University groups that study how people and robots work together need a four-wheeled research rover to drive among people, through corridors and out over short grass in dry weather. They want a finished base, so that students write software and don't build chassis. It also serves as a carrier for experiments fixed on top.

The labs supply a pan-tilt camera (base 100 mm wide, 1/4-20 tripod socket 6.5 mm deep), an embedded computer of 34 x 140 x 86 mm, a router of 160 x 119 mm and a handheld GPS, 173 mm tall, that stands upright. All but the GPS run on 12 V. These count in the size and mass below.

The maker is a sheet-metal and machining shop that builds 200 a year. It won't pay for moulds for so few, and assembly is by hand.

| Need | Target or limit |
|---|---|
| Payload | 12 kg on tile, 5 kg on asphalt |
| Mass, ready to drive | 25 kg at most |
| Length x width x height | 600 x 550 x 500 mm at most |
| Turning | within an 800 mm circle |
| Speed on the level | 0.6 m/s at least |
| Slope, with 12 kg | climbs 15 degrees |
| Ground clearance | 60 mm at least |
| Supply and running time | 12 V, 3 h of mixed use at 80 W |
| Battery change | by hand, without tools |
| Obstacle sensing | front half circle, glass doors included |
| Stop button | cuts the drive, no restart on release, stands still on 15 degrees |
| Build cost | 2,500 euros at most, without the labs' equipment |

---

**What a turn on the spot costs**

Steered front wheels lose at once. With a 275 mm wheelbase and 30 degrees of lock, the centre line runs at 275 / tan 30 = 476 mm, and the outer front tyre sweeps a circle of about 1.6 m. So no wheel steers. The two wheels of a side turn together, and the rover skids round.

Skidding sets the drive torque. I size for 25 kg of rover plus payload. The tyres resist with friction at half the wheelbase, 137.5 mm, and the drive acts at half the track, 200 mm, so the total drive force is about 0.69 x friction x weight.

- Tile, 12 kg, friction 0.6: 0.69 x 0.6 x 363 N = 150 N, or 8.3 N m a side at a 110 mm wheel radius.
- Asphalt, 5 kg, friction 0.8: 0.69 x 0.8 x 294 N = 162 N, or 8.9 N m a side.
- Climbing 15 degrees with 12 kg: 363 x sin 15 = 94 N, or 5.2 N m a side.

For shocks I take half the weight on one wheel, and 3 g on the batteries.

**Two motors and one chain a side**

A motor in line with each axle is simple, but the rear pair would lie where the batteries belong, and a wheel in the air would waste its motor. With no suspension, that happens often. I join each side's two wheels and two motors with one chain, so that the torque goes to the wheel that grips.

Each brushed 12 V gear motor gives 3.4 N m at 81 rpm. Sprockets of 15 and 20 teeth at 97% make that 4.4 N m a wheel, 8.8 N m a side. This covers tile and falls just short of asphalt at the full 25 kg. A turn takes seconds and the controller allows 14 N m a side at peak, but the shortfall stays open, as the check below says. Speed is 81 x 15/20 = 61 rpm, or 0.70 m/s on 220 mm tyres. Brushed motors with spur gearboxes also suit the cost limit better than servo drives.

The motors lie across the body, higher than the batteries. Two back to back would need 242 mm where 206 mm is free, so left and right are staggered and pass with 5 mm between their cans.

At peak the chain pulls 14 N m / 25.6 mm = 550 N; 05B chain breaks at about 4.4 kN. A gearbox shaft shouldn't bear the side pull. Each motor sits on a turned mount whose stub carries a 6802 bearing inside the sprocket, in the plane of the teeth. An idler on an eccentric post takes up about 10 mm of chain. One encoder a side is enough, as the chain ties both wheels to it.

**Stub axles that survive skidding**

Half the weight is 181 N, and skidding adds 145 N sideways at the ground. At the outboard bearing that bends the axle with 145 x 110 + 181 x 32 = 21.7 N m. On the 12 mm section with its keyway, taken as if the hub gave no help, this is about 165 MPa, or 185 MPa with the full 14 N m of twist; 303 stainless yields near 240 MPa. That covers a single shock. The bending reverses as the wheel turns, and the keyway and the collar's sharp corner raise it, so fatigue must be worked out before release; it may call for a radius or a stronger steel. Two 6001 bearings, 35 mm apart, sit in a flanged housing. A 4 mm drive plate backs the 2 mm wall there.

**Wheels**

Pneumatic 220 x 88 mm tyres are the only springing. Each rim is two halves spun on one mandrel, which is cheap at 1,600 halves a year. Six M6 studs tie the halves, apart from the hub screws, so a wheel can come off its hub with air in the tyre. Let the air out before undoing the studs' nuts.

**A folded body**

A moulded shell is ruled out, and a welded frame would still need covers. The tub is one blank of 2 mm 5052, laser-cut and folded, 354 x 270 mm. Nose, rear panel, door, sensor housing and rear housing are of the same sheet. Hubs, bearing housings, motor mounts and spacers are turned from 6061, and clinched nuts give the thin sheet its threads.

The deck is 3 mm sheet in two sections. If all 12 kg hangs on one wing's payload holes, 39 mm beyond the flat of the tub's flange, 118 N x 39 mm on a 56 mm width gives 55 MPa, well below the yield of about 195 MPa.

**Batteries by hand**

Sealed lead would cost less, but it runs out too soon. Three blocks of 12 V 7.2 Ah hold 259 Wh on paper and give only about 194 Wh at 80 W, or 2.4 h of the 3 h. So I use three lithium iron phosphate blocks of 12.8 V 7 Ah, with the same size and tabs. They must be allowed in parallel and good for 10 A each, as the motors alone peak at 26 A. They also save about 4.5 kg. A 14.6 V, 4 A lithium charger comes with the rover. All three blocks are changed together, fully charged, so that a full one doesn't pour into an empty one. They slide in through a rear door under spring contacts, each with its own fuse. Each tilts over a 3 mm sill in an acetal tray and drops in front of it, so the sill and not the door stops it in a bump. Fingers in front and a rib on the door leave 2 mm above the batteries, less than the sill's height. The rib also keeps the door from shutting on a reversed battery. Cheeks on the bay wall keep hands off the chains.

**Seeing glass**

Infrared sensors look through glass, and a laser scanner does too and strains the budget. I use eight ultrasonic transducers in a folded band, facing 10, 30, 50 and 90 degrees to each side. One ranging circuit is switched among them.

**Stopping**

The stop button cuts the motor supply and keeps the logic alive. Relays then short the motors through 0.47 ohm, which brakes them. Releasing the button starts nothing until a second, white button is pressed.

**Leads, assembly and service**

Deck leads pass through one 30 mm grommet behind the camera. Inside, leads end in keyed or labelled plugs at the boards and keep clear of the chains.

Each drive plate is built on the bench with its motors and idler, lowered in and screwed to its wall. Then come the axle units, chains, bay wall, tray, batteries and rear panel, then the sensor and rear housings, decks, nose and wheels. Once the chain is off its sprocket, a motor comes out with its mount by three screws from inside. The bay wall must come out before a rear axle sprocket does.

**Check against the brief**

- Payload: 12 kg on tile needs 8.3 N m a side of 8.8 N m rated, if friction stays at 0.6. 5 kg on asphalt needs 8.9 N m if the rover weighs 25 kg, and 7.3 N m at the estimated 19.5 kg. Both are to be tested. If the rover weighs over 24.5 kg or drags more than this, it needs 14-tooth motor sprockets, with hubs turned down from 28 to 27 mm to clear the chain, for 9.4 N m a side at 0.65 m/s.
- Mass: met by estimate. The pieces add up to about 19.5 kg, where lead blocks would make it 24 kg. The brakes and the added transducers below must come out of the 5.5 kg left; to be weighed.
- Size: met, 512 x 488 x 453 mm of 600 x 550 x 500 mm, the height being the GPS. With four equal facets a side instead of three, the sensor band will reach about 35 mm further forward, which makes the length about 547 mm.
- Turning: met with a centred load, within a 700 mm circle over the tyres about the rover's middle. That leaves 50 mm all round if an off-centre payload shifts the turning point. How far 12 kg shifts it must be measured, and the payload's place limited to suit.
- Speed: met, 0.70 m/s at rated torque against 0.6 m/s.
- Slope: met by calculation, 5.2 of 8.8 N m a side.
- Short grass: not shown. The drag of a loaded turn on turf must be measured against the rated torque.
- Clearance: met, about 74 mm under the screw heads, where 60 mm is asked.
- Supply: met, 12 V.
- Running time: met by calculation, 3 x 12.8 V x 7 Ah / 80 W = 3.4 h with new blocks; to be tested. Blocks worn below 89% of their capacity miss 3 h and must be replaced. Over 3 h the blocks can feed about 89 W, which leaves 9 W for the coils of the brakes below, so the test must include them.
- Battery change: met, with a quarter-turn latch and pull tabs.
- Labs' equipment: fits as drawn, the camera's screw entering 5.1 mm of its 6.5 mm socket.
- Sensing: missed by calculation, and to be tested. At 50 kHz a 38 mm opening beams about 13 degrees either way, so the 40-degree step between the 50 and 90 degree transducers leaves a blind wedge of about 14 degrees. Each side needs another transducer at 70 degrees, on a facet of its own, and the sonar board, whose three select lines reach only eight, must switch ten.
- Stop: cutting the drive and no restart are met. Standing still is missed: loaded, on 15 degrees, the rover creeps at an estimated 0.16 m/s. There is no holding brake, so it needs a chock. Each side must get a spring-applied brake on one motor, released only while the drive is armed and able to hold 5.2 N m at the wheels. The brake itself, its room behind a motor and its plug on the power board are still to be worked out. The model that follows has neither these brakes nor the added transducers, and both hold up its release.
- Cost: not costed; the build must be priced at 200 a year, brakes included, before release. Brushed motors, folded sheet and shared rim tooling serve it; brakes and lithium don't.

Other trade-offs: the body isn't sealed, so the rover is for dry weather. The power board's 26 A motor peak is only calculated, and the sonar board's parts must be checked against their data sheets before the first build.

design.py (build123d, millimetres) builds the pieces and their assembly, and ends with product, the parts list, where each made piece names the folder of its shop programs. Its other words: bodies: what moves as one, the first standing still; joins: how the copies of a body hold; joints: a tree, each at 0 in the pose drawn; couples: gears, screws, belts and cables; rolls: how it runs on the floor; order: each copy with the way it comes from, and how far; show: about six seconds of the product at work; along: threaded on before the wire is fixed; carries: the load of its use; yearly: how many are made in a year; spec: the ratings, loads, sizes and flows of such a product; drives: what moves each axis; tools: tool points with their payload; harnesses: wires and cables with their ends, holds and runs, cut to length. Part 1 of 3:

FILE: design.py
"""Four-wheeled skid-steer research rover with a sonar array and a pan-tilt camera. x forward, y left, z up."""
import math

from build123d import *


# Sheet and holes
SHEET, PLATE, BEND_R = 2, 3, 2
NEST_GAP = 0.2  # between a flange and the wall that it is screwed to
M4_CLEAR, CLINCH_HOLE, STANDOFF_HOLE, M4_STANDOFF_HOLE, RIVET_HOLE, COUNTERSINK_D = 4.8, 5.4, 4.2, 7.1, 3.2, 9.2
BOLT_CLEAR, M4_PILOT, M6_PILOT, LEAD_IN, PRESS = 4.5, 3.3, 5, 0.5, 0.01

# Running gear. "Out" is the distance from the middle plane; the left side is the right one turned half round
WHEELBASE, TRACK, TYRE_D, TYRE_W = 275, 400, 220, 88
AXLE_X, AXLE_Z, WHEEL_OUT = WHEELBASE / 2, TYRE_D / 2, TRACK / 2
TREAD_BLOCKS, TREAD_DEPTH, SIDEWALL_RIB = 36, 3.5, (91, 42.5)
RIM_BORE, RIM_BEND_R, RIM_T = 20.2, 4, 3  # thickness
RIM_LINE = [(RIM_BORE / 2, 0), (49.5, 0), (50.5, 31), (58.5, 36.3)]  # tyre side of a half; 4 inch bead seat
WHEEL_BOLTS, WHEEL_BOLT_R = 6, 16.5
RIM_STUD_R, RIM_STUD_HOLE, RIM_STUD_L = 35, 8.5, 12  # six M6 studs bear the tyre's 1.8 kN at 1.4 bar, on or off the hub
VALVE_ANGLE, VALVE_Z, VALVE_R, VALVE_HOLE, VALVE_D, VALVE_BASE_D = 30, 13, 37, 11, 8, 9.5  # bent Schrader valve TR87
KEY_ANGLES, VALVE_TURNS = (100, 112), (-60, 180)
HUB_D, HUB_L, HUB_FLANGE_D, HUB_FLANGE, HUB_PILOT_D, HUB_WASHER_T = 24, 27, 44, (13, 21), 20, 3
AXLE_D, AXLE_SEAT_D, COLLAR_D, COLLAR_L = 12, 11.98, 16, 4
AXLE_ENDS, AXLE_THREAD_L, AXLE_PILOT_L = (-63, 30), 12, 15  # from the collar
CLIP_GROOVE_D, CLIP_GROOVE = 11.5, (-44.3, -43.2)  # DIN 471 12 x 1
KEY_W, KEY_L, KEY_DEPTH, KEYWAY_TOP, KEY_AT = 4, 16, 2.5, 7.8, (-53.5, 13.5)  # DIN 6885
HOUSING_D, HOUSING_L, HOUSING_FLANGE_D, HOUSING_FLANGE_T, HOUSING_BORE = 36, 37, 58, 6, 24
SPIGOT_D, HOUSING_BOLTS = 34, [(u, v) for u in (-17, 17) for v in (-17, 17)]
AXLE_BEARING, IDLER_BEARING, MOTOR_BEARING = (12, 17.1, 28, 8), (17, 19.9, 26, 5), (15, 17.9, 24, 5)  # bore, inner ring, outside, width

# Body
TUB_REAR, TUB_FRONT, TUB_HALF, TUB_Z = -182, 172, 135, 76
BAND_Z, DECK_Z = 221, 271
FLOOR_Z, DECK_TOP, INNER_HALF = TUB_Z + SHEET, DECK_Z + PLATE, TUB_HALF - SHEET - NEST_GAP
COLLAR_OUT = TUB_HALF + HOUSING_L
TOP_FLANGE, LIP_H, LIP_HALF, PANEL_FLANGE = 18, 16, 110, 19.5
NOSE_X, NOSE_HALF, NOSE_Z, NOSE_CORNER, NOSE_FLANGE_X = 217, 75, 82, 174, 163
NOSE_BROW, BROW_SCREW, TONGUE, CHIN_SCREW = (234, 60), (226, 45), (196, 12), (187, 0)  # two screws under the sonar and one from below hold the nose
PANEL_SCREWS, TAB_SCREW = [(-170, 150), (-170, 195)], (146, 211)
FACET_ANGLES = (50, 30, 10)
FACET_L = TUB_HALF / sum(math.cos(math.radians(a)) for a in FACET_ANGLES)
SONAR_START, SONAR_CORNER, REAR_BAND_START, REAR_BAND_CORNER = 124, 172, 120, 166
SONAR_Z, SONAR_HOLE, SIDE_SONAR_X = 247, 38, 146
SHELF_START, TAB_END, TAB_Z, POST_AT = 136, 155, 203, (160, 96)  # floors of the two bands
DECK_NOSE, DECK_TAIL = (90, 170), (-92, 160)  # centre and radius of each round end
DECK_SEAM, WING_HALF, WING_X, WING_ANGLE = -25, 190, (18, 74), 68
FRONT_DECK_SCREWS, REAR_DECK_SCREWS, DECK_SCREW_Y = (-12, 62, 110), (-105, -45), 123.5
PAYLOAD_HOLES = [(x, y) for x in (35, 75) for y in (-170, 170)]  # M4
LEAD_HOLE_AT, LEAD_HOLE = (73, -50), 30
STOP_AT, ENABLE_AT, ROCKER_AT, SERIAL_AT = (-172, -50), (-144, -77), (-197, -66), (-160, -20)
BUTTON_THREAD, ROCKER_CUT = 16, (19.2, 13)
SERIAL_SHELL, SERIAL_BACK, SERIAL_CUT, SERIAL_PITCH = (17, 8), (19.3, 10.7), (20.5, 11.6), 25  # D-sub 9 to IEC 60807-3
LAMPS, RESET_AT, LAMP_THREAD = {"Power": (-192, 4), "Status": (-176, 4), "Battery": (-160, 4)}, (-192, -22), 8

# Chain drive, in the plane of a side (x, height)
DRIVE_T, CHAIN_OUT, MOTOR_OUT = 4, 115, 103  # the drive plate doubles the wall; the chain is open to the inside
DRIVE_OUT, SPIGOT_L = TUB_HALF - SHEET - DRIVE_T, SHEET + DRIVE_T
DRIVE_OUTLINE = [(162, 81), (162, 150), (123, 202), (123, 261)]  # its front half
DRIVE_WINDOWS = [((0, 117), 130, 42), ((-64, 161), 76, 28), ((62, 161), 80, 28)]  # middle, length, height
SIDE_SCREWS = [(10, 252), (24, 226), (77, 226), (-42, 226), (-103, 226), (-85, 112), (85, 112)]
MOUNT_D, MOUNT_T, MOUNT_BORE, MOUNT_BOLT_R, MOUNT_BOLT_ANGLES = 78, 4, 10.5, 34, (30, 150, 270)
MOUNT_STUB = [(22, 8.5), (17.5, 9.5), (MOTOR_BEARING[0] - PRESS, 14.2)]  # diameter, and the height that it reaches; it bears the chain's 770 N in place of the gearbox
SPACER_D, SPACER_L, POST_L = 10, DRIVE_OUT - MOTOR_OUT - MOUNT_T, DECK_Z - BAND_Z - SHEET
POST_THREAD_L, POST_PILOT_L = 10, 13.5
MOTORS, IDLER_STUD, IDLER_STUD_L, ECCENTRIC, ECCENTRIC_ANGLE = [(41, 224), (-86, 224)], (-2, 158), 30, 4, 30  # set for 120 pitches; turned down, it takes up 10 mm
IDLER_AT = (IDLER_STUD[0] + ECCENTRIC * math.cos(math.radians(ECCENTRIC_ANGLE)), IDLER_STUD[1] + ECCENTRIC * math.sin(math.radians(ECCENTRIC_ANGLE)))
IDLER_HEX, IDLER_POST, IDLER_BORE = (22, 10), [(19.5, 11.5), (IDLER_BEARING[0] + PRESS, 17)], 6.2  # size, and the height that it reaches
CHAIN_PITCH, ROLLER_D, LINK_H, LINK_INSIDE, TOOTH_W = 8, 5, 7.1, 3, 2.8  # ISO 606 05B-1
AXLE_TEETH, MOTOR_TEETH, SPROCKET_HUB_D, SPROCKET_HUB_L, SET_SCREW_Z = 20, 15, 28, 12.7, 7
WEAR_STRIP, WEAR_STRIP_OUT, STRIP_RIVET_OUT, STRIP_RIVET_XS = (240, 20), 118.5, 124, (-100, 0, 100)  # the slack run glides on it
GEARBOX_D, GEARBOX_L, CAN_D, MOTOR_L, SHAFT_OFFSET = 51, 35, 40, 121, 12.5
MOTOR_SHAFT_D, MOTOR_BOSS_D, MOTOR_BOSS_H, MOTOR_SHAFT_L = 10, 16, 3, CHAIN_OUT - MOTOR_OUT + SPROCKET_HUB_L
MOTOR_KEY_W, MOTOR_KEY_L, MOTOR_KEY_FLOOR, MOTOR_KEYWAY_TOP = 3, 10, 3.2, 6.4  # DIN 6885
MOTOR_BOLTS = [(u, SHAFT_OFFSET + v) for u in (-15, 15) for v in (-15, 15)]
ENCODER_D, ENCODER_H, ENCODER_SOCKET = 30, 14, 22  # on the back of each front motor: 34000 counts to a turn of the wheel

# Battery bay
BATTERY, BATTERY_PITCH, BAY_END, TAB_BACK, TAB_SIDE, TAB_H = (151, 65, 94), 68, -23, 17, 22, 6  # 12.8 V 7 Ah block
TRAY, TRAY_FLOOR, CHANNEL_W, TRAY_WINDOW, TRAY_X = (154, 212, 15), 9, 66, (106, 40, 10), -102.5
SILL_T, SILL_H, SILL_RELIEF, BATTERY_TILT = 2.5, 3, 18, 1.3  # the batteries tilt over the sill and drop in behind it, so that they can't ram the door
TRAY_SCREWS = [(x - TRAY_X, y) for x in (-165, -35) for y in (-BATTERY_PITCH, BATTERY_PITCH)]
BAYS = (-BATTERY_PITCH, 0, BATTERY_PITCH)
BATTERY_Z = FLOOR_Z + TRAY_FLOOR
BAY_WALL_TOP, BAY_WALL_HALF, BAY_FOOT, BAY_SCREWS = 172, 97, 20, [(-11, -80), (-11, 0), (-11, 80)]
CHEEK_OUT, CHEEK_END, CHEEK_Z, CHEEK_PLAY = 103, -175, BATTERY_Z + 1, 0.5  # the wall's cheeks keep hands from the chains; the tray's outer guides back them
BATTERY_TOP = BATTERY_Z + BATTERY[2]
FINGER_L, FINGER_W, FINGER_Z, FINGER_TIP = 14, 12, BATTERY_TOP + 2, (9, 3.5)  # keep the batteries from jumping into the leaves
DOOR_RIB, RIB_RIVET_Z, PULL_TAB = (150, 25, 20), 172, (40, 20, 22)  # the rib holds the batteries' other ends down; it insulates, as it meets the tabs of a reversed one
CONTACT_T, CONTACT_W, CONTACT_RIVET_Z = 0.8, 12, 156
LEAF_FOOT, LEAF_TOP, LEAF_TIP = (-6, 8), (-4.5, 42), (14, 12)  # from the rivet; the tip, from the tab
CONTACT_YS = [y + s * TAB_SIDE for y in BAYS for s in (-1, 1)]
DOOR_HALF, DOOR_Z, DOOR_GAP, LATCH_Z, LATCH_THREAD = 103, (80, 209), 1, 195, 12
LINTEL_W, LINTEL_HALF = 16, 121  # flange that backs the latch
HINGE_Y, HINGE_ZS, HINGE_HOLE, KNUCKLE_D, DOOR_SWING = 103.5, (114, 181), (11.3, 12), 4.6, 135
CHARGE_AT, CHARGE_THREAD, CHARGE_FLATS = (-116, 195), 12, 11  # for a 5.5 x 2.5 barrel plug, centre plus

# Boards: length, width, mounting holes and the place of the middle of the underside
BOARD_T = 1.6
POWER_BOARD = (84, 190, [(x, y) for x in (-37, 37) for y in (-75, 22, 75)], (43, 0, TUB_Z + 10))
CONTROL_BOARD = (74, 110, [(x, y) for x in (-32, 32) for y in (-50, 50)], (128, 0, TUB_Z + 10))
SONAR_BOARD = (48, 158, [(x, s * y) for x, y in ((-19, 34), (19, 34), (19, 74)) for s in (-1, 1)], (163, 0, BAND_Z + 8))
CONTACT_BOARD = (196, 82, [(x, y) for x in BAYS for y in (-35, -4)], (BAY_END + 8, 0, 169))
MAIN_FUSE_AT, FUSE_PEG_HOLE = (-8, 29), 2.4
POWER_LINK = ["+5V", "GND", "L_INA", "L_INB", "L_PWM", "L_CS", "FAULT", "RELAY", "ARMED_IN", "VMOT_IN", "GAUGE", "R_CS", "R_PWM", "R_INB", "R_INA"]
SONAR_LINK = ["+5V", "GND", "SEL0", "SEL1", "SEL2", "GND", "PING", "GND", "ECHO", "+5V"]
SONAR_RELAYS, SONAR_PLUG_PITCH, SONAR_GAIN = (-56, -14, 14, 56), 13, (-8, 24)  # the gain trimmer is set from below, with the nose off
COMPUTER, COMPUTER_X, COMPUTER_SCREWS = (34, 140, 86), 195, [(x, y) for x in (-9, 9) for y in (-55, 55)]
RJ45, USB, XH3, XH2 = ("RJ45", (12, 7)), ("USB-A", (12.5, 5.2)), ("JST XH 3", (10.2, 6)), ("JST XH 2", (7.7, 6))  # plug and mouth
COMPUTER_SOCKETS, SOCKET_Z = {"network": (-58, *RJ45), "GPS": (-39, *USB), "video": (-19, *USB), "camera": (1, *XH3), "host": (20, *XH3), "power": (55, *XH2)}, 70

# Camera, a bought pan-tilt-zoom unit
PAN_X, TILT_Z, CAMERA_Z, PAN_RANGE, TILT_RANGE = 195, 334, DECK_TOP + PLATE, 100, 30
BASE_BACK, BASE_CORNER, BASE_FRONT, BASE_W, BASE_H, BASE_SEAM = -60, 27, 38, 100, (26, 12), 5  # from the pan axis; height behind and in front
PLATE_BACK, FRONT_PANEL_T, BASE_DIMPLE = -103, 1.5, (-48, 15)
TURNTABLE_D, TURNTABLE_Z, TURNTABLE_T, PIVOT_D = 52, 17, 3, 10
YOKE_R, ARM_T, CAMERA_GAP = 14, 4.5, 0.3
HEAD_SIDE, HEAD_HALF = [(-31, -6), (14, -6), (14, 25), (-38, 25)], 24
HOOD_D, LENS_X, LENS_Z, WINDOW_D, WINDOW_T = 43, 46, 18, 38, 1.5
TRIPOD_X, TRIPOD_D, TRIPOD_PITCH, CAMERA_PIN_X, CAMERA_PIN_D, CAMERA_PIN_L = -15, 6.35, 1.27, -40, 4, 10  # 1/4-20 tripod socket and a hole for a pin
CAMERA_SOCKETS, CAMERA_SOCKET_Z = {"BNC": (-6, 7), "jack": (13, 3.6), "barrel": (30, 6)}, 14  # y and mouth: video, RS-232 and 12 V

# Deck equipment
ROUTER, ROUTER_AT, PAD_T, ROUTER_PORTS, ROUTER_JACK = (160, 119, 28), (-104, 80), 3, (-30, -15, 0, 15), 38
PORT_Z, ANTENNA_L, ANTENNA_LEAN, ANTENNA_OUT = 13, 104, 2.5, 22
CUP_AT, CUP_FOOT_D, CUP_TOP_D, CUP_H, CUP_FLOOR = (12, -97), 55, 92, 108, 6
GPS_H, GPS_T, GPS_SHIFT, GPS_SCREEN, GPS_SCREEN_Z = 173, 30, 5, (30, 52), 111
ADAPTER, ADAPTER_AT, GRABBER, GRABBER_AT = (56, 26, 15), (30, 24), (38, 28, 32), (113, -35)

ON_FLOOR = (Align.CENTER, Align.CENTER, Align.MIN)
SIDES = [Location(Plane.XZ), Rot(0, 0, 180) * Location(Plane.XZ)]  # right, left: x along the side, y up, z out


def both(x, y):
    return [(x, -y), (x, y)]


def inset(points, t):
    """The line that runs t to the left of an open polyline."""
    ways = [(Vector(b) - Vector(a)).normalized() for a, b in zip(points, points[1:])]
    lefts = [Vector(-w.Y, w.X) for w in ways]
    shifted = [Vector(p) + (m + n) * (t / (1 + m.dot(n))) for p, m, n in zip(points, lefts[:1] + lefts, lefts + lefts[-1:])]
    return [(p.X, p.Y) for p in shifted]


def folded(points, plane, t=SHEET, r=BEND_R):
    """Section of a sheet that lies to the left of a polyline and is bent at its corners."""
    inner = inset(points, t)
    with BuildSketch(plane) as section:
        Polygon(*points, *inner[::-1], align=None)
        for a, b, c, d in zip(points, points[1:], points[2:], inner[1:]):
            left = (Vector(b) - Vector(a)).cross(Vector(c) - Vector(b)).Z > 0
            fillet(section.vertices().sort_by_distance((*b, 0))[0], r + t * left)
            fillet(section.vertices().sort_by_distance((*d, 0))[0], r + t * (not left))
    return section.sketch


def half_section(points):
    """Half the section of a round piece, as (radius, z)."""
    with BuildSketch(Plane.XZ) as section:
        Polygon(*points, align=None)
    return section.sketch


def circles(plane, centres, d):
    with BuildSketch(plane) as pattern:
        with Locations(*centres):
            Circle(d / 2)
    return pattern.sketch


def turned(points):
    with BuildPart() as piece:
        revolve(half_section(points), Axis.Z)
    return piece.part


def ring(bore, d, h):
    return turned([(bore / 2, 0), (d / 2, 0), (d / 2, h), (bore / 2, h)])


def board_holes(board):
    return [(board[3][0] + x, y) for x, y in board[2]]


def axle_centres():
    return [(-AXLE_X, AXLE_Z), (AXLE_X, AXLE_Z)]


def housing_holes():
    return [(x + u, z + v) for x, z in axle_centres() for u, v in HOUSING_BOLTS]


# ---------------------------------------------------------------- body

def make_tub():
    edge = TUB_HALF - TOP_FLANGE
    with BuildPart() as tub:
        section = [(-edge, DECK_Z), (-TUB_HALF, DECK_Z), (-TUB_HALF, TUB_Z), (TUB_HALF, TUB_Z), (TUB_HALF, DECK_Z), (edge, DECK_Z)]
        extrude(folded(section, Plane.YZ.offset(TUB_REAR)), TUB_FRONT - TUB_REAR, dir=(1, 0, 0))
        with BuildSketch(Plane.XZ):  # steps for the two bands
            with Locations((SONAR_START - 0.5, BAND_Z)):
                Rectangle(100, 100, align=Align.MIN)
            with Locations((0.5 - REAR_BAND_START, BAND_Z)):
                Rectangle(100, 100, align=(Align.MAX, Align.MIN))
        extrude(amount=TUB_HALF, both=True, mode=Mode.SUBTRACT)
        lip = TUB_FRONT + BEND_R + SHEET + 1
        for y in (-LIP_HALF, TONGUE[1] + SHEET):
            extrude(folded([(TUB_FRONT, TUB_Z), (lip, TUB_Z), (lip, TUB_Z + LIP_H)], Plane.XZ.offset(-y)), LIP_HALF - TONGUE[1] - SHEET, dir=(0, 1, 0))
        floor = Plane.XY.offset(TUB_Z)
        with BuildSketch(floor):  # tongue for the nose
            with Locations((TUB_FRONT, 0)):
                RectangleRounded(2 * (TONGUE[0] - TUB_FRONT), 2 * TONGUE[1], 5)
        extrude(amount=SHEET)
        screws = PANEL_SCREWS + [TAB_SCREW, (-TAB_SCREW[0], TAB_SCREW[1])] + housing_holes()
        extrude(circles(Plane.XZ, axle_centres(), SPIGOT_D + 0.2), TUB_HALF, both=True, mode=Mode.SUBTRACT)
        extrude(circles(Plane.XZ, screws, M4_CLEAR), TUB_HALF, both=True, mode=Mode.SUBTRACT)
        for side in SIDES:
            extrude(circles(Plane(side), SIDE_SCREWS, M4_CLEAR), TUB_HALF, mode=Mode.SUBTRACT)
        extrude(circles(floor, [p for x in STRIP_RIVET_XS for p in both(x, STRIP_RIVET_OUT)], RIVET_HOLE), SHEET, mode=Mode.SUBTRACT)
        extrude(circles(floor, [CHIN_SCREW] + BAY_SCREWS + [(TRAY_X + x, y) for x, y in TRAY_SCREWS], M4_CLEAR), SHEET, mode=Mode.SUBTRACT)
        extrude(circles(floor, board_holes(POWER_BOARD) + board_holes(CONTROL_BOARD), STANDOFF_HOLE), SHEET, mode=Mode.SUBTRACT)
        nuts = [p for x in FRONT_DECK_SCREWS + REAR_DECK_SCREWS for p in both(x, DECK_SCREW_Y)]
        extrude(circles(Plane.XY.offset(DECK_Z), nuts, CLINCH_HOLE), -SHEET, mode=Mode.SUBTRACT)
    return tub.part


def nose_line():
    right = [(NOSE_FLANGE_X, -INNER_HALF), (NOSE_CORNER, -INNER_HALF), (NOSE_X, -NOSE_HALF)]
    return right + [(x, -y) for x, y in right[::-1]]


def make_nose():
    top = BAND_Z - NEST_GAP
    with BuildPart() as nose:
        extrude(folded(nose_line(), Plane.XY.offset(NOSE_Z)), BAND_Z - NOSE_Z - 0.5, dir=(0, 0, 1))
        with Locations((NOSE_X, 0, top)):  # bend reliefs
            Box(3 * SHEET, 2 * (NOSE_BROW[1] + SHEET), 12, mode=Mode.SUBTRACT)
        extrude(folded([(NOSE_X, top - 6), (NOSE_X, top - SHEET), (NOSE_BROW[0], top - SHEET)], Plane.XZ), NOSE_BROW[1], both=True)
        extrude(circles(Plane.XY.offset(top), both(*BROW_SCREW), M4_CLEAR), -SHEET, mode=Mode.SUBTRACT)
    return nose.part


def make_nose_floor():
    with BuildPart() as floor:
        with BuildSketch() as plan:
            Polygon(*inset(nose_line(), SHEET)[1:-1], align=None)
            split(bisect_by=Plane.YZ.offset(TUB_FRONT + BEND_R + SHEET + 2))
            fillet(plan.vertices(), BEND_R + 0.5)
            with Locations(*[(COMPUTER_X + x, y) for x, y in COMPUTER_SCREWS]):
                Circle(M4_CLEAR / 2, mode=Mode.SUBTRACT)
            with Locations(CHIN_SCREW):
                Circle(M4_STANDOFF_HOLE / 2, mode=Mode.SUBTRACT)
            with Locations(*both(187, 80), *both(187, 88), *both(187, 96)):  # air for the computer
                SlotOverall(12, 4, mode=Mode.SUBTRACT)
        extrude(amount=SHEET)
    return floor.part


def band_line(start, corner):
    """Outside of a faceted band in plan, from its right end round to its left."""
    right = [(start, -TUB_HALF), (corner, -TUB_HALF)]
    for a in map(math.radians, FACET_ANGLES):
        right.append((right[-1][0] + FACET_L * math.sin(a), right[-1][1] + FACET_L * math.cos(a)))
    return right + [(x, -y) for x, y in right[-2::-1]]


def sonar_seats():
    """A plane on the inside of the band at each transducer, looking out."""
    line, seats = band_line(SONAR_START, SONAR_CORNER), []
    for a, b in zip(line, line[1:]):
        way = (Vector(b) - Vector(a)).normalized()
        x = SIDE_SONAR_X if abs(way.Y) < 0.01 else (a[0] + b[0]) / 2
        seats.append(Plane((x, (a[1] + b[1]) / 2, SONAR_Z), way, (way.Y, -way.X, 0)).offset(-SHEET))
    return seats


def make_sonar_band():
    with BuildPart() as band:
        extrude(folded(band_line(SONAR_START, SONAR_CORNER), Plane.XY.offset(BAND_Z)), DECK_Z - BAND_Z, dir=(0, 0, 1))
        for seat in sonar_seats():
            extrude(circles(seat, [(0, 0)], SONAR_HOLE), SHEET, mode=Mode.SUBTRACT)
    return band.part


def make_rear_band():
    with BuildPart() as band:
        extrude(folded(band_line(REAR_BAND_START, REAR_BAND_CORNER), Plane.XY.offset(BAND_Z)), DECK_Z - BAND_Z, dir=(0, 0, 1))
    return band.part


def band_floor(corner, holes):
    """The plate that is welded into a band, with a tab down each side of the tub"""
    root, top = INNER_HALF - BEND_R - SHEET - 2, BAND_Z + SHEET
    with BuildPart() as floor:
        with BuildSketch(Plane.XY.offset(BAND_Z)) as plan:
            Polygon(*inset(band_line(SHELF_START, corner), SHEET), align=None)
            fillet(plan.vertices().filter_by_position(Axis.X, TAB_END, 300), BEND_R + 0.5)
            with Locations(*both(TAB_END + SHEET, root + 10)):  # bend reliefs
                Rectangle(40, 20, align=(Align.MAX, Align.CENTER), mode=Mode.SUBTRACT)
            for centres, d in holes + [(both(*POST_AT), M4_CLEAR)]:
                with Locations(*centres):
                    Circle(d / 2, mode=Mode.SUBTRACT)
        extrude(amount=SHEET)
        for tab in ([(INNER_HALF, TAB_Z), (INNER_HALF, top), (root, top)], [(-root, top), (-INNER_HALF, top), (-INNER_HALF, TAB_Z)]):
            extrude(folded(tab, Plane.YZ.offset(SHELF_START)), TAB_END - SHELF_START, dir=(1, 0, 0))
        extrude(circles(Plane.XZ, [TAB_SCREW], CLINCH_HOLE), TUB_HALF, both=True, mode=Mode.SUBTRACT)
    return floor.part


def make_sonar_floor():
    return band_floor(SONAR_CORNER, [(board_holes(SONAR_BOARD), STANDOFF_HOLE), (both(*BROW_SCREW), CLINCH_HOLE),
                                     ([(SONAR_BOARD[3][0] + SONAR_GAIN[0], SONAR_GAIN[1])], 6)])


def make_rear_band_floor():
    return band_floor(REAR_BAND_CORNER, [])


def hinge_holes(side):
    return [(HINGE_Y + side * HINGE_HOLE[0], z + s * HINGE_HOLE[1]) for z in HINGE_ZS for s in (-1, 1)]


def make_rear_panel():
    top = BAND_Z - 0.5
    with BuildPart() as panel:
        line = [(TUB_REAR + PANEL_FLANGE, INNER_HALF), (TUB_REAR, INNER_HALF), (TUB_REAR, -INNER_HALF), (TUB_REAR + PANEL_FLANGE, -INNER_HALF)]
        extrude(folded(line, Plane.XY.offset(FLOOR_Z + BEND_R)), top - FLOOR_Z - BEND_R, dir=(0, 0, 1))
        extrude(circles(Plane.XZ, PANEL_SCREWS, CLINCH_HOLE), TUB_HALF, both=True, mode=Mode.SUBTRACT)
        with BuildSketch(Plane.YZ.offset(TUB_REAR)):
            RectangleRounded(2 * (DOOR_HALF + DOOR_GAP), 2 * (DOOR_Z[1] + DOOR_GAP), 3)  # open down to the floor
            with Locations((0, top)):  # bend reliefs
                Rectangle(2 * (LINTEL_HALF + SHEET), 12)
            with Locations(*hinge_holes(1)):
                Circle(RIVET_HOLE / 2)
        extrude(amount=SHEET, mode=Mode.SUBTRACT)
        extrude(folded([(TUB_REAR + LINTEL_W, top), (TUB_REAR, top), (TUB_REAR, top - 6)], Plane.XZ), LINTEL_HALF, both=True)
        with BuildSketch(Plane.YZ.offset(TUB_REAR)):  # two flats keep the charge socket from turning
            with Locations(CHARGE_AT):
                Circle(CHARGE_THREAD / 2 + 0.1)
                Rectangle(2 * CHARGE_THREAD, CHARGE_FLATS + 0.2, mode=Mode.INTERSECT)
        extrude(amount=SHEET, mode=Mode.SUBTRACT)
    return panel.part


def make_battery_door():
    with BuildPart() as door:
        with BuildSketch():
            with Locations((0, sum(DOOR_Z) / 2)):
                RectangleRounded(2 * DOOR_HALF, DOOR_Z[1] - DOOR_Z[0], 3)
            with Locations(*hinge_holes(-1), *[(y, RIB_RIVET_Z) for y in BAYS]):
                Circle(RIVET_HOLE / 2, mode=Mode.SUBTRACT)
            with Locations((0, LATCH_Z)):
                Circle(LATCH_THREAD / 2 + 0.1, mode=Mode.SUBTRACT)
        extrude(amount=SHEET)
    return door.part


def make_door_rib():
    (length, depth, height), x, top = DOOR_RIB, TUB_REAR + SHEET, FINGER_Z + SHEET
    with BuildPart() as rib:
        extrude(folded([(x + depth, top), (x, top), (x, top - height)], Plane.XZ), length / 2, both=True)
        extrude(circles(Plane.YZ.offset(x), [(y, RIB_RIVET_Z) for y in BAYS], RIVET_HOLE), SHEET, mode=Mode.SUBTRACT)
    return rib.part


def deck_screws(xs, post_x):
    return [p for x in xs for p in both(x, DECK_SCREW_Y)] + both(post_x, POST_AT[1])


def camera_holes():
    return [(TRIPOD_X, 7), (CAMERA_PIN_X, CAMERA_PIN_D + 0.4)]


def make_front_deck():
    centre, r = DECK_NOSE
    x, y = centre + r * math.cos(math.radians(WING_ANGLE)), r * math.sin(math.radians(WING_ANGLE))
    left = [(x, y), (WING_X[1], WING_HALF), (WING_X[0], WING_HALF), (DECK_SEAM + 12, DECK_TAIL[1]), (DECK_SEAM + 0.3, DECK_TAIL[1])]
    with BuildPart() as deck:
        with BuildSketch() as plan:
            with BuildLine():
                ThreePointArc((x, -y), (centre + r, 0), (x, y))
                Polyline(*left, *[(u, -v) for u, v in left[::-1]])
            make_face()
            fillet(plan.vertices().filter_by_position(Axis.X, DECK_SEAM + 5, WING_X[1] + 1), 15)
        extrude(amount=PLATE)
        for centres, d in ((deck_screws(FRONT_DECK_SCREWS, POST_AT[0]), M4_CLEAR), (PAYLOAD_HOLES, 4), ([LEAD_HOLE_AT], LEAD_HOLE),
                           *[([(PAN_X + u, 0)], d) for u, d in camera_holes()]):
            extrude(circles(Plane.XY, centres, d), PLATE, mode=Mode.SUBTRACT)
    return deck.part


def serial_screws():
    return [(SERIAL_AT[0] + s * SERIAL_PITCH / 2, SERIAL_AT[1]) for s in (-1, 1)]


def make_rear_deck():
    centre, r = DECK_TAIL
    with BuildPart() as deck:
        with BuildSketch():
            with BuildLine():
                ThreePointArc((centre, r), (centre - r, 0), (centre, -r))
                Polyline((centre, -r), (DECK_SEAM - 0.3, -r), (DECK_SEAM - 0.3, r), (centre, r))
            make_face()
            with Locations(ROCKER_AT):
                Rectangle(*ROCKER_CUT, mode=Mode.SUBTRACT)
            with Locations(SERIAL_AT):  # the notches for the jack posts open into the cut-out
                RectangleRounded(*SERIAL_CUT, 2.5, mode=Mode.SUBTRACT)
                SlotCenterToCenter(SERIAL_PITCH, 3.3, mode=Mode.SUBTRACT)
        extrude(amount=PLATE)
        for centres, d in ((deck_screws(REAR_DECK_SCREWS, -POST_AT[0]), M4_CLEAR), ([STOP_AT, ENABLE_AT], BUTTON_THREAD + 0.2),
                           ([RESET_AT, *LAMPS.values()], LAMP_THREAD + 0.3)):
            extrude(circles(Plane.XY, centres, d), PLATE, mode=Mode.SUBTRACT)
    return deck.part


def pillar(length):
    """A round spacer, tapped M4 at both ends"""
    with BuildPart() as post:
        Cylinder(SPACER_D / 2, length, align=ON_FLOOR)
        chamfer(post.edges().filter_by(GeomType.CIRCLE), LEAD_IN)
        with Locations(Pos(0, 0, length), Rot(180, 0, 0)):
            Hole(M4_PILOT / 2, POST_PILOT_L)
            Hole(2, POST_THREAD_L)
    return post.part


def make_deck_post():
    return pillar(POST_L)


def make_drive_spacer():
    return pillar(SPACER_L)


# ---------------------------------------------------------------- battery bay

def make_battery_tray():
    with BuildPart() as tray:
        Box(*TRAY, align=ON_FLOOR)
        with Locations(*[(0, y, TRAY_FLOOR) for y in BAYS]):
            Box(TRAY[0], CHANNEL_W, TRAY[2], align=ON_FLOOR, mode=Mode.SUBTRACT)
        with Locations(*[(*p, TRAY_FLOOR) for p in both(0, CHEEK_OUT - SHEET / 2)]):  # room for the cheeks
            Box(TRAY[0], SHEET + 2 * CHEEK_PLAY, TRAY[2], align=ON_FLOOR, mode=Mode.SUBTRACT)
        with Locations((-TRAY[0] / 2, 0, TRAY_FLOOR)):  # the guides end short of the sill
            Box(SILL_T + SILL_RELIEF, *TRAY[1:], align=(Align.MIN, Align.CENTER, Align.MIN), mode=Mode.SUBTRACT)
            Box(SILL_T, TRAY[1], SILL_H, align=(Align.MIN, Align.CENTER, Align.MIN))
        with BuildSketch():
            with Locations(*[(0, y) for y in BAYS]):
                RectangleRounded(*TRAY_WINDOW)
            with Locations(*TRAY_SCREWS):
                Circle(2)
        extrude(amount=TRAY_FLOOR, mode=Mode.SUBTRACT)
    return tray.part


def make_bay_wall():
    with BuildPart() as wall:
        extrude(folded([(BAY_END, BAY_WALL_TOP), (BAY_END, FLOOR_Z), (BAY_END + BAY_FOOT, FLOOR_Z)], Plane.XZ), BAY_WALL_HALF, both=True)
        finger = [(BAY_END - FINGER_L - FINGER_TIP[0], FINGER_Z + FINGER_TIP[1]), (BAY_END - FINGER_L, FINGER_Z), (BAY_END, FINGER_Z), (BAY_END, BAY_WALL_TOP)]
        for y in BAYS:
            extrude(folded(finger, Plane.XZ.offset(y)), FINGER_W / 2, both=True)
        cheeks = [(CHEEK_END, -CHEEK_OUT), *both(BAY_END + SHEET, CHEEK_OUT), (CHEEK_END, CHEEK_OUT)]
        extrude(folded(cheeks, Plane.XY.offset(CHEEK_Z)), BAY_WALL_TOP - CHEEK_Z, dir=(0, 0, 1))
        fillet(wall.edges().filter_by(Axis.Y).group_by(Axis.X)[0], 3)
        extrude(circles(Plane.XY.offset(FLOOR_Z), BAY_SCREWS, CLINCH_HOLE), SHEET, mode=Mode.SUBTRACT)
        extrude(circles(Plane.YZ.offset(BAY_END), [(y, CONTACT_BOARD[3][2] + z) for y, z in CONTACT_BOARD[2]], STANDOFF_HOLE), SHEET, mode=Mode.SUBTRACT)
    return wall.part


def make_leaf_contact():
    reach = CONTACT_BOARD[3][0] - BAY_END + TAB_BACK
    tab = BATTERY_TOP + TAB_H - CONTACT_RIVET_Z + 0.45  # the crest of the bend lies on the tab
    line = [(0, LEAF_FOOT[0]), (0, LEAF_FOOT[1]), LEAF_TOP, (-reach, tab), (-reach - LEAF_TIP[0], tab + LEAF_TIP[1])]
    with BuildPart() as leaf:  # origin: the rivet, on the back of the board; the upright springs too, and the tip is a lead-in
        extrude(folded(line, Plane.XZ, CONTACT_T, BEND_R), CONTACT_W / 2, both=True)
        extrude(circles(Plane.YZ, [(0, 0)], RIVET_HOLE), -CONTACT_T, mode=Mode.SUBTRACT)
    return leaf.part


def make_battery():
    with BuildPart() as battery:
        Box(*BATTERY, align=(Align.MAX, Align.CENTER, Align.MIN))
        fillet(battery.edges().filter_by(Axis.Z), 3)
        with Locations(*[(-TAB_BACK, y, BATTERY[2]) for y in (-TAB_SIDE, TAB_SIDE)]):
            Box(12, 10, TAB_H / 2, align=ON_FLOOR)
            Box(8, 4.8, TAB_H, align=ON_FLOOR)  # 4.8 mm tabs
    return battery.part


def make_pull_tab():
    stuck, width, free = PULL_TAB
    with BuildPart() as tab:
        extrude(folded([(-1, -free), (-1, 0), (stuck, 0)], Plane.XZ, 0.5, 1), width / 2, both=True)
    return tab.part


def pad(length, width, height):
    with BuildPart() as block:
        Box(length, width, height, align=ON_FLOOR)
    return block.part


def hinge_leaf(side):
    """A leaf of a 40 x 40 butt hinge: -1 carries the pin, 1 turns on it."""
    with BuildPart() as leaf:
        with Locations((side * 11.25, 0)):
            Box(17.5, 40, 1, align=ON_FLOOR)
        for y in (-13.4, 13.4) if side < 0 else (0,):
            with Locations((side * 1.5, y)):
                Box(3, 13.2, 1, align=ON_FLOOR)
            with Locations((0, y, KNUCKLE_D / 2)):
                Cylinder(KNUCKLE_D / 2, 13.2, rotation=(90, 0, 0))
        with Locations((0, 0, KNUCKLE_D / 2)):
            Cylinder(1.2 if side < 0 else 1.24, 40, rotation=(90, 0, 0), mode=Mode.ADD if side < 0 else Mode.SUBTRACT)
        with Locations(*both(side * HINGE_HOLE[0], HINGE_HOLE[1])):
            Hole(RIVET_HOLE / 2)
    return leaf.part


def make_latch_barrel():
    return turned([(3.05, -6), (LATCH_THREAD / 2, -6), (LATCH_THREAD / 2, 0), (9, 0), (8, 2), (3.05, 2)])


def make_latch_knob():
    with BuildPart() as knob:
        revolve(half_section([(1.5, -6.1), (3, -6.1), (3, 2.05), (6, 2.05), (6, 5), (0, 5), (0, 0), (1.5, 0)]), Axis.Z)
        with Locations((0, 0, 5)):  # wing
            Box(4, 20, 8, align=ON_FLOOR)
    return knob.part


def make_latch_cam():
    with BuildPart() as cam:
        extrude(folded([(20.5, -SHEET - 0.1), (13, -SHEET - 0.1), (9.5, -6.1), (-5, -6.1)], Plane.YZ, 2, 1), 5, both=True)
        Hole(1.6)
    return cam.part


# ---------------------------------------------------------------- wheels and drive

def mount_bolts(x=0, z=0):
    return [(x + MOUNT_BOLT_R * math.cos(a), z + MOUNT_BOLT_R * math.sin(a)) for a in map(math.radians, MOUNT_BOLT_ANGLES)]


def spacer_holes():
    return [p for motor in MOTORS for p in mount_bolts(*motor)]


def make_drive_plate():
    with BuildPart() as plate:
        with BuildSketch() as outline:
            Polygon(*DRIVE_OUTLINE, *[(-x, z) for x, z in DRIVE_OUTLINE[::-1]], align=None)
            fillet(outline.vertices(), 6)
            for at, *size in DRIVE_WINDOWS:
                with Locations(at):
                    RectangleRounded(*size, 12, mode=Mode.SUBTRACT)
        extrude(amount=DRIVE_T)
        for centres, d in ((SIDE_SCREWS + housing_holes(), CLINCH_HOLE), (axle_centres(), SPIGOT_D + 0.4), ([IDLER_STUD], 6)):
            extrude(circles(Plane.XY, centres, d), DRIVE_T, mode=Mode.SUBTRACT)
        with Locations(*[(*p, DRIVE_T) for p in spacer_holes()]):
            CounterSinkHole(BOLT_CLEAR / 2, COUNTERSINK_D / 2, counter_sink_angle=90)
    return plate.part


def make_motor_mount():
    with BuildPart() as mount:
        for d, h in [(MOUNT_D, MOUNT_T)] + MOUNT_STUB:
            Cylinder(d / 2, h, align=ON_FLOOR)
        chamfer(mount.edges().sort_by(Axis.Z)[-1], LEAD_IN)
        Hole(MOUNT_BORE / 2)
        Cylinder(MOTOR_BOSS_D / 2, MOTOR_BOSS_H + LEAD_IN, align=ON_FLOOR, mode=Mode.SUBTRACT)  # centres the gearbox
        chamfer(mount.edges().group_by(Axis.Z)[0].sort_by(SortBy.RADIUS)[0], LEAD_IN)
        extrude(circles(Plane.XY, MOTOR_BOLTS + mount_bolts(), BOLT_CLEAR), MOUNT_T, mode=Mode.SUBTRACT)
    return mount.part


def make_wear_strip():
    with BuildPart() as strip:
        with BuildSketch():
            RectangleRounded(*WEAR_STRIP, 3)
            with Locations(*[(x, WEAR_STRIP_OUT - STRIP_RIVET_OUT) for x in STRIP_RIVET_XS]):
                Circle(RIVET_HOLE / 2, mode=Mode.SUBTRACT)
        extrude(amount=SHEET)
    return strip.part


def make_bearing_housing():
    seat, width = (AXLE_BEARING[2] - PRESS) / 2, AXLE_BEARING[3]
    with BuildPart() as housing:
        revolve(half_section([(seat, -SPIGOT_L), (SPIGOT_D / 2, -SPIGOT_L), (SPIGOT_D / 2, 0), (HOUSING_FLANGE_D / 2, 0), (HOUSING_FLANGE_D / 2, HOUSING_FLANGE_T),
                              (HOUSING_D / 2, HOUSING_FLANGE_T), (HOUSING_D / 2, HOUSING_L), (seat, HOUSING_L), (seat, HOUSING_L - width),
                              (HOUSING_BORE / 2, HOUSING_L - width), (HOUSING_BORE / 2, width - SPIGOT_L), (seat, width - SPIGOT_L)]), Axis.Z)
        rims = housing.edges().filter_by(GeomType.CIRCLE).group_by(Axis.Z)
        chamfer(rims[0] + rims[-1], LEAD_IN)
        extrude(circles(Plane.XY, HOUSING_BOLTS, BOLT_CLEAR), HOUSING_FLANGE_T, mode=Mode.SUBTRACT)
    return housing.part


def make_axle():
    inner, outer = AXLE_ENDS
    steps = [(AXLE_SEAT_D, inner, CLIP_GROOVE[0]), (CLIP_GROOVE_D, *CLIP_GROOVE), (AXLE_D + PRESS, CLIP_GROOVE[1], 0), (COLLAR_D, 0, COLLAR_L), (AXLE_SEAT_D, COLLAR_L, outer)]
    with BuildPart() as shaft:
        revolve(half_section([(0, steps[0][1]), *[(d / 2, z) for d, *ends in steps for z in ends], (0, outer)]), Axis.Z)
        rims = shaft.edges().filter_by(GeomType.CIRCLE).group_by(Axis.Z)
        chamfer(rims[0] + rims[-1], LEAD_IN)
        with Locations((0, 0, outer)):
            Hole(M6_PILOT / 2, AXLE_PILOT_L)
            Hole(3, AXLE_THREAD_L)
        with BuildSketch(Plane.YZ.offset(AXLE_D / 2 - KEY_DEPTH)):
            with Locations(*[(0, z) for z in KEY_AT]):
                SlotOverall(KEY_L, KEY_W, rotation=90)
        extrude(amount=KEY_W, mode=Mode.SUBTRACT)
    return shaft.part


def make_key():
    with BuildPart() as key:
        with BuildSketch():
            SlotOverall(KEY_L, KEY_W)
        extrude(amount=KEY_W)
        chamfer(key.edges().filter_by(Plane.XY), 0.2)
    return key.part


def wheel_bolts(r=WHEEL_BOLT_R):
    return [(p.position.X, p.position.Y) for p in PolarLocations(r, WHEEL_BOLTS).local_locations]


def make_wheel_hub():
    back, face = HUB_FLANGE
    with BuildPart() as hub:
        revolve(half_section([(AXLE_D / 2, 0), (HUB_D / 2, 0), (HUB_D / 2, back), (HUB_FLANGE_D / 2, back), (HUB_FLANGE_D / 2, face),
                              (HUB_PILOT_D / 2, face), (HUB_PILOT_D / 2, HUB_L), (AXLE_D / 2, HUB_L)]), Axis.Z)
        rims = hub.edges().filter_by(GeomType.CIRCLE).group_by(Axis.Z)
        chamfer(rims[0] + rims[-1], LEAD_IN)
        Box(KEYWAY_TOP, KEY_W, HUB_L, align=(Align.MIN, Align.CENTER, Align.MIN), mode=Mode.SUBTRACT)
        extrude(circles(Plane.XY, wheel_bolts(), 4), face, mode=Mode.SUBTRACT)
    return hub.part


def rim_half(valve):
    with BuildPart() as rim:
        revolve(folded(RIM_LINE, Plane.XZ, RIM_T, RIM_BEND_R), Axis.Z)
        extrude(circles(Plane.XY, wheel_bolts(), BOLT_CLEAR), RIM_T, mode=Mode.SUBTRACT)
        if valve:
            extrude(circles(Plane.YZ.rotated((0, 0, VALVE_ANGLE)), [(0, VALVE_Z)], VALVE_HOLE), TYRE_D / 2, mode=Mode.SUBTRACT)
        else:
            extrude(circles(Plane.XY, wheel_bolts(RIM_STUD_R), RIM_STUD_HOLE), RIM_T, mode=Mode.SUBTRACT)
    return rim.part


def make_outer_rim():
    return rim_half(valve=True)


def make_inner_rim():
    return rim_half(valve=False)


def make_tyre():
    r, half = TYRE_D / 2, TYRE_W / 2
    crown = r - TREAD_DEPTH
    with BuildPart() as lug:  # a shoulder block
        with BuildSketch(Plane.XZ):
            with BuildLine():
                ThreePointArc((r - 1.8, 23), (r - 5, 33.5), (r - 13, half - 2.6))
                Polyline((r - 13, half - 2.6), (r - 15, half - 5), (r - 7, 23), (r - 1.8, 23))
            make_face()
        revolve(axis=Axis.Z, revolution_arc=270 / TREAD_BLOCKS)
    with BuildPart() as block:  # a six-sided block of the three middle rows
        with BuildSketch(Plane.YZ):
            Polygon((7.8, -4.5), (7.8, 4.5), (0, 7.8), (-7.8, 4.5), (-7.8, -4.5), (0, -7.8), align=None)
        extrude(amount=-TREAD_DEPTH - 1.5)
        with Locations((-r, 0)):
            Cylinder(r - 0.01, TYRE_W, rotation=(0, 0, 180), mode=Mode.INTERSECT)
    other_lug = lug.part.mirror(Plane.XY)
    with BuildPart() as tyre:
        with BuildSketch(Plane.XZ):
            with BuildLine():
                for s in (-1, 1):
                    Polyline((61, s * 29), (55, s * 22), (50.2, s * 22), (50.4, s * 28.8), (52.2, s * 32.1), (RIM_LINE[-1][0], s * RIM_LINE[-1][1]))  # bead
                    ThreePointArc((RIM_LINE[-1][0], s * RIM_LINE[-1][1]), (81, s * half), (r - 14, s * (half - 3)))
                    ThreePointArc((r - 14, s * (half - 3)), (r - 8.6, s * 34.5), (r - 5.6, s * 26))
                    ThreePointArc((61, s * 29), (82, s * (half - 5)), (crown - 7, s * 24))
                ThreePointArc((r - 5.6, -26), (crown, 0), (r - 5.6, 26))
                ThreePointArc((crown - 7, -24), (crown - 5, 0), (crown - 7, 24))
            make_face()
            with Locations(*both(*SIDEWALL_RIB)):  # moulded ring under the shoulder
                Circle(1)
        revolve(axis=Axis.Z)
        step = 360 / TREAD_BLOCKS
        pitch = [Pos(r, 0, 0) * block.part, Rot(0, 0, -0.375 * step) * lug.part, Rot(0, 0, -0.375 * step) * other_lug]
        pitch += [Rot(0, 0, step / 2) * Pos(r - 0.7, 0, s * 14.5) * Rot(0, -5 * s, 0) * block.part for s in (-1, 1)]
        add([Rot(0, 0, k * step) * b for k in range(TREAD_BLOCKS) for b in pitch])
    return tyre.part


def make_inner_tube():
    with BuildPart() as tube:
        with BuildSketch(Plane.XZ) as section:
            Polygon((50.3, -17), (80, -41), (99.5, -27), (99.5, 27), (80, 41), (50.3, 17), align=None)
            fillet(section.vertices(), 14)
            offset(amount=-1.2, mode=Mode.SUBTRACT)
        revolve(axis=Axis.Z)
        with BuildLine(Plane.XZ) as stem:  # bent valve
            FilletPolyline((52, VALVE_Z), (VALVE_R, VALVE_Z), (VALVE_R - 3, VALVE_Z + 17), radius=5)
        sweep(circles(Plane.YZ.offset(52), [(0, VALVE_Z)], VALVE_D), stem.wire())
        extrude(circles(Plane.YZ.offset(52), [(0, VALVE_Z)], VALVE_BASE_D), -7)
    return tube.part


def pitch_radius(teeth):
    return CHAIN_PITCH / 2 / math.sin(math.pi / teeth)


def sprocket(teeth, bore, hub_d, hub, keyway=None):
    r, seat = pitch_radius(teeth), ROLLER_D / 2 + 0.05
    with BuildSketch() as gap:
        with BuildLine():
            ThreePointArc((-seat / 2, 0.866 * seat), (-seat, 0), (-seat / 2, -0.866 * seat))
            Polyline((-seat / 2, -0.866 * seat), (3, -4.2), (3, 4.2), (-seat / 2, 0.866 * seat))
        make_face()
    with BuildPart() as wheel:
        with BuildSketch():
            Circle(r + 2)
            with PolarLocations(r, teeth):
                add(gap.sketch, mode=Mode.SUBTRACT)
        extrude(amount=TOOTH_W / 2, both=True)
        extrude(circles(Plane.XY.offset(hub[0]), [(0, 0)], hub_d), hub[1] - hub[0])
        Hole(bore / 2)
        if keyway:  # with a set screw over the key
            Box(*keyway, 3 * SPROCKET_HUB_L, align=(Align.MIN, Align.CENTER, Align.CENTER), mode=Mode.SUBTRACT)
            extrude(circles(Plane.YZ, [(0, SET_SCREW_Z)], 4), hub_d, mode=Mode.SUBTRACT)
    return wheel.part


def make_motor_sprocket():
    _, _, outside, width = MOTOR_BEARING
    blank = sprocket(MOTOR_TEETH, MOTOR_SHAFT_D, SPROCKET_HUB_D, (-width / 2, SPROCKET_HUB_L), (MOTOR_KEYWAY_TOP, MOTOR_KEY_W))
    with BuildPart() as wheel:
        add(blank)
        Cylinder((outside - PRESS) / 2, width, mode=Mode.SUBTRACT)  # its bearing lies in the plane of the teeth
        Cylinder(outside / 2 - 1.5, width + 1, mode=Mode.SUBTRACT)
        with BuildSketch(Plane.XY.offset(width - 0.5)):
            Circle(SPROCKET_HUB_D / 2)
            Circle(outside / 2, mode=Mode.SUBTRACT)
        extrude(amount=SPROCKET_HUB_L, mode=Mode.SUBTRACT)
    return wheel.part


def chain_layout():
    """Round both axles, the first motor, the idler and the second motor: the pins, the angle of a tooth gap on each sprocket, and the length in pitches."""
    centres = [Vector(c) for c in ((-AXLE_X, AXLE_Z), (AXLE_X, AXLE_Z), MOTORS[0], IDLER_AT, MOTORS[1])]
    teeth = [AXLE_TEETH, AXLE_TEETH, MOTOR_TEETH, -MOTOR_TEETH, MOTOR_TEETH]
    radii = [pitch_radius(n) for n in teeth]
    on = lambda k, heading: centres[k] + Vector(math.sin(heading), -math.cos(heading)) * radii[k]
    headings = []
    for k in range(5):
        span = centres[k - 4] - centres[k]
        headings.append(math.atan2(span.Y, span.X) + math.asin((radii[k] - radii[k - 4]) / span.length))
    wraps = [((headings[k] - headings[k - 1]) * teeth[k] / math.tau) % abs(teeth[k]) for k in range(5)]
    runs = [(on(k - 4, headings[k]) - on(k, headings[k])).length / CHAIN_PITCH for k in range(5)]
    length = sum(wraps) + sum(runs)
    runs[0] += round(length) - length
    pins, phases, s = [], [], 0.5
    for k in range(5):
        first = len(pins)
        while s < wraps[k]:
            pins.append(on(k, headings[k - 1] + s * math.tau / teeth[k]))
            s += 1
        arm = pins[first] - centres[k]
        phases.append(math.degrees(math.atan2(arm.Y, arm.X)))
        s -= wraps[k]
        while s < runs[k]:
            pins.append(on(k, headings[k]) + (on(k - 4, headings[k]) - on(k, headings[k])) * (s / runs[k]))
            s += 1
        s -= runs[k]
    return pins, phases, length

def make_chain():
    pins = chain_layout()[0]
    links = [Location((p + q) / 2, math.degrees(math.atan2(q.Y - p.Y, q.X - p.X))) for p, q in zip(pins, pins[1:] + pins[:1])]
    with BuildPart() as inner:
        with BuildSketch(Plane.XY.offset(LINK_INSIDE / 2), Plane.XY.offset(-LINK_INSIDE / 2 - 0.9)):
            SlotCenterToCenter(CHAIN_PITCH, LINK_H)
        extrude(amount=0.9)
    with BuildPart() as outer:
        with BuildSketch(Plane.XY.offset(LINK_INSIDE / 2 + 1), Plane.XY.offset(-LINK_INSIDE / 2 - 1.8)):
            SlotCenterToCenter(CHAIN_PITCH, LINK_H)
        extrude(amount=0.8)
    with BuildPart() as roller:
        Cylinder(ROLLER_D / 2, LINK_INSIDE - 0.2)
        Cylinder(1.15, 8.6)
    with BuildPart() as chain:
        add([place * (outer, inner)[k % 2].part for k, place in enumerate(links)] + [Pos(p) * roller.part for p in pins])
    return chain.part


def make_gear_motor():
    with BuildPart() as motor:
        with Locations((0, SHAFT_OFFSET)):
            add(turned([(0, 0), (GEARBOX_D / 2, 0), (GEARBOX_D / 2, 1 - GEARBOX_L), (GEARBOX_D / 2 - 1, -GEARBOX_L), (CAN_D / 2, -GEARBOX_L),
                        (CAN_D / 2, 1 - MOTOR_L), (CAN_D / 2 - 1, -MOTOR_L), (6, -MOTOR_L), (6, -MOTOR_L - 3), (0, -MOTOR_L - 3)]))
        Cylinder(MOTOR_BOSS_D / 2 - 0.01, MOTOR_BOSS_H, align=ON_FLOOR)
        extrude(circles(Plane.XY, MOTOR_BOLTS, 4), -9, mode=Mode.SUBTRACT)
        Cylinder(MOTOR_SHAFT_D / 2 + 0.03, 40, mode=Mode.SUBTRACT)
    return motor.part


def make_gear_motor_shaft():
    with BuildPart() as shaft:
        extrude(circles(Plane.XY.offset(-19.9), [(0, 0)], MOTOR_SHAFT_D), MOTOR_SHAFT_L + 19.9)
        chamfer(shaft.edges().sort_by(Axis.Z)[-1], LEAD_IN)
        with Locations((MOTOR_KEY_FLOOR, 0, MOTOR_SHAFT_L)):
            Box(MOTOR_KEY_W, MOTOR_KEY_W, MOTOR_KEY_L, align=(Align.MIN, Align.CENTER, Align.MAX), mode=Mode.SUBTRACT)
    return shaft.part


def make_idler_post():  # an eccentric: one spanner turns and holds it, another tightens its nut
    with BuildPart() as post:
        with BuildSketch():
            RegularPolygon(IDLER_HEX[0] / 2, 6, major_radius=False)
        extrude(amount=IDLER_HEX[1])
        for d, h in IDLER_POST:
            Cylinder(d / 2, h, align=ON_FLOOR)
        chamfer(post.edges().sort_by(Axis.Z)[-1], LEAD_IN)
        with Locations((-ECCENTRIC, 0)):
            Hole(IDLER_BORE / 2)
    return post.part


def make_encoder():
    with BuildPart() as case:
        with BuildSketch():
            Circle(ENCODER_D / 2)
            Rectangle(16, ENCODER_SOCKET, align=(Align.CENTER, Align.MIN))  # read head
        extrude(amount=ENCODER_H)
        with Locations((0, ENCODER_SOCKET, ENCODER_H / 2)):
            Box(12.6, 10.4, 6, mode=Mode.SUBTRACT)  # JST XH 4
        Cylinder(6, 3, align=ON_FLOOR, mode=Mode.SUBTRACT)  # centred by the boss of the motor's bearing
    return case.part


def bearing_inner(size):
    return ring(size[0], size[1], size[3])


def bearing_outer(size):
    with BuildPart() as outer:
        add(ring(size[1] + 0.1, size[2], size[3]))
        chamfer(outer.edges().filter_by(GeomType.CIRCLE).group_by(SortBy.RADIUS)[-1], 0.3)
    return outer.part


def circlip(groove, width):
    with BuildPart() as clip:
        with BuildSketch():
            with Locations((0, 0.2 * width)):
                Circle(groove / 2 + 0.8 * width)
            with Locations((-3.3, -groove / 2 - 0.7), (3.3, -groove / 2 - 0.7)):
                Circle(1.6)
                Circle(0.85, mode=Mode.SUBTRACT)
            Circle(groove / 2, mode=Mode.SUBTRACT)
            Rectangle(3.3, groove, align=(Align.CENTER, Align.MAX), mode=Mode.SUBTRACT)
        extrude(amount=1)
    return clip.part


# ---------------------------------------------------------------- camera

def make_camera_plate():
    with BuildPart() as plate:
        with BuildSketch():
            with Locations(((PLATE_BACK + BASE_CORNER) / 2, 0)):
                RectangleRounded(BASE_CORNER - PLATE_BACK, BASE_W, 4)
        extrude(amount=PLATE)
        for x, d in (camera_holes()[0], (CAMERA_PIN_X, CAMERA_PIN_D - 2 * PRESS)):
            extrude(circles(Plane.XY, [(x, 0)], d), PLATE, mode=Mode.SUBTRACT)
    return plate.part


def base_plan(plane, back=0):
    """The camera's base from above, with its round front set back."""
    half, corner = BASE_W / 2, BASE_CORNER - back
    with BuildSketch(plane) as plan:
        with BuildLine():
            Polyline((corner, half), (BASE_BACK, half), (BASE_BACK, -half), (corner, -half))
            ThreePointArc((corner, -half), (BASE_FRONT - back, 0), (corner, half))
        make_face()
    return plan.sketch


def base_shell():
    high, low = BASE_H
    with BuildPart() as shell:
        with BuildSketch(Plane.XZ):
            with BuildLine():
                Polyline((BASE_BACK, high), (BASE_BACK, 0), (BASE_FRONT + 1, 0), (BASE_FRONT + 1, low))
                ThreePointArc((BASE_FRONT + 1, low), (0, TURNTABLE_Z + TURNTABLE_T), (BASE_BACK, high))
            make_face()
        extrude(amount=BASE_W / 2, both=True)
        fillet(shell.edges().filter_by(GeomType.CIRCLE), 5)
        extrude(base_plan(Plane.XY), high, dir=(0, 0, 1), mode=Mode.INTERSECT)
        with Locations(*[(0, y, BASE_SEAM) for y in (-BASE_W / 2, BASE_W / 2)]):  # seam of its two halves
            Box(2 * BASE_W, 1, 0.6, mode=Mode.SUBTRACT)
    return shell.part


def make_camera_base():
    shell, table = base_shell(), Plane.XY.offset(TURNTABLE_Z)
    with BuildPart() as base:
        add(shell)
        extrude(base_plan(Plane.XY, FRONT_PANEL_T), BASE_H[0], dir=(0, 0, 1), mode=Mode.INTERSECT)
        extrude(circles(table, [(0, 0)], TURNTABLE_D + 2 * CAMERA_GAP), -TURNTABLE_Z)
        extrude(circles(table, [(0, 0)], TURNTABLE_D + 2 * CAMERA_GAP), TURNTABLE_Z, mode=Mode.SUBTRACT)
        extrude(circles(table, [(0, 0)], 2 * PIVOT_D + 0.1), -PIVOT_D, mode=Mode.SUBTRACT)
        extrude(circles(Plane.XY.offset(BASE_H[0]), [BASE_DIMPLE], 6), -5, mode=Mode.SUBTRACT)  # screw well
        for x, d in ((TRIPOD_X, TRIPOD_D), (CAMERA_PIN_X, CAMERA_PIN_D + 0.1)):
            extrude(circles(Plane.XY, [(x, 0)], d), 6.5, mode=Mode.SUBTRACT)
        for y, d in CAMERA_SOCKETS.values():
            extrude(circles(Plane.YZ.offset(BASE_BACK), [(y, CAMERA_SOCKET_Z)], d), 15, mode=Mode.SUBTRACT)
    return base.part


def make_camera_front_panel():
    shell = base_shell()
    with BuildPart() as panel:  # window of the remote control's receiver
        add(shell)
        extrude(base_plan(Plane.XY, FRONT_PANEL_T), BASE_H[0], dir=(0, 0, 1), mode=Mode.SUBTRACT)
    return panel.part


def make_camera_yoke():
    axis = TILT_Z - CAMERA_Z - TURNTABLE_Z
    with BuildPart() as yoke:
        with BuildSketch(Plane.XZ):
            with Locations((0, axis)):
                Circle(YOKE_R)
                Rectangle(2 * YOKE_R, axis - TURNTABLE_T, align=(Align.CENTER, Align.MAX))
        extrude(amount=HEAD_HALF, both=True)
        fillet([e for e in yoke.edges() if abs(e.center().Y) > HEAD_HALF - 0.1 and e.center().Z > TURNTABLE_T + 1], 1.5)
        with Locations((0, 0, axis - YOKE_R - 2)):
            Box(3 * YOKE_R, 2 * (HEAD_HALF - ARM_T), axis, align=ON_FLOOR, mode=Mode.SUBTRACT)
        extrude(circles(Plane.XZ, [(0, axis)], PIVOT_D), HEAD_HALF - 1, both=True)
        revolve(half_section([(0, -PIVOT_D), (PIVOT_D, -PIVOT_D), (PIVOT_D, CAMERA_GAP), (TURNTABLE_D / 2, CAMERA_GAP), (TURNTABLE_D / 2, 1),
                              (TURNTABLE_D / 2 - 2, TURNTABLE_T), (0, TURNTABLE_T)]), Axis.Z)
        Cylinder(TURNTABLE_D / 2, 4 * axis, mode=Mode.INTERSECT)
    return yoke.part
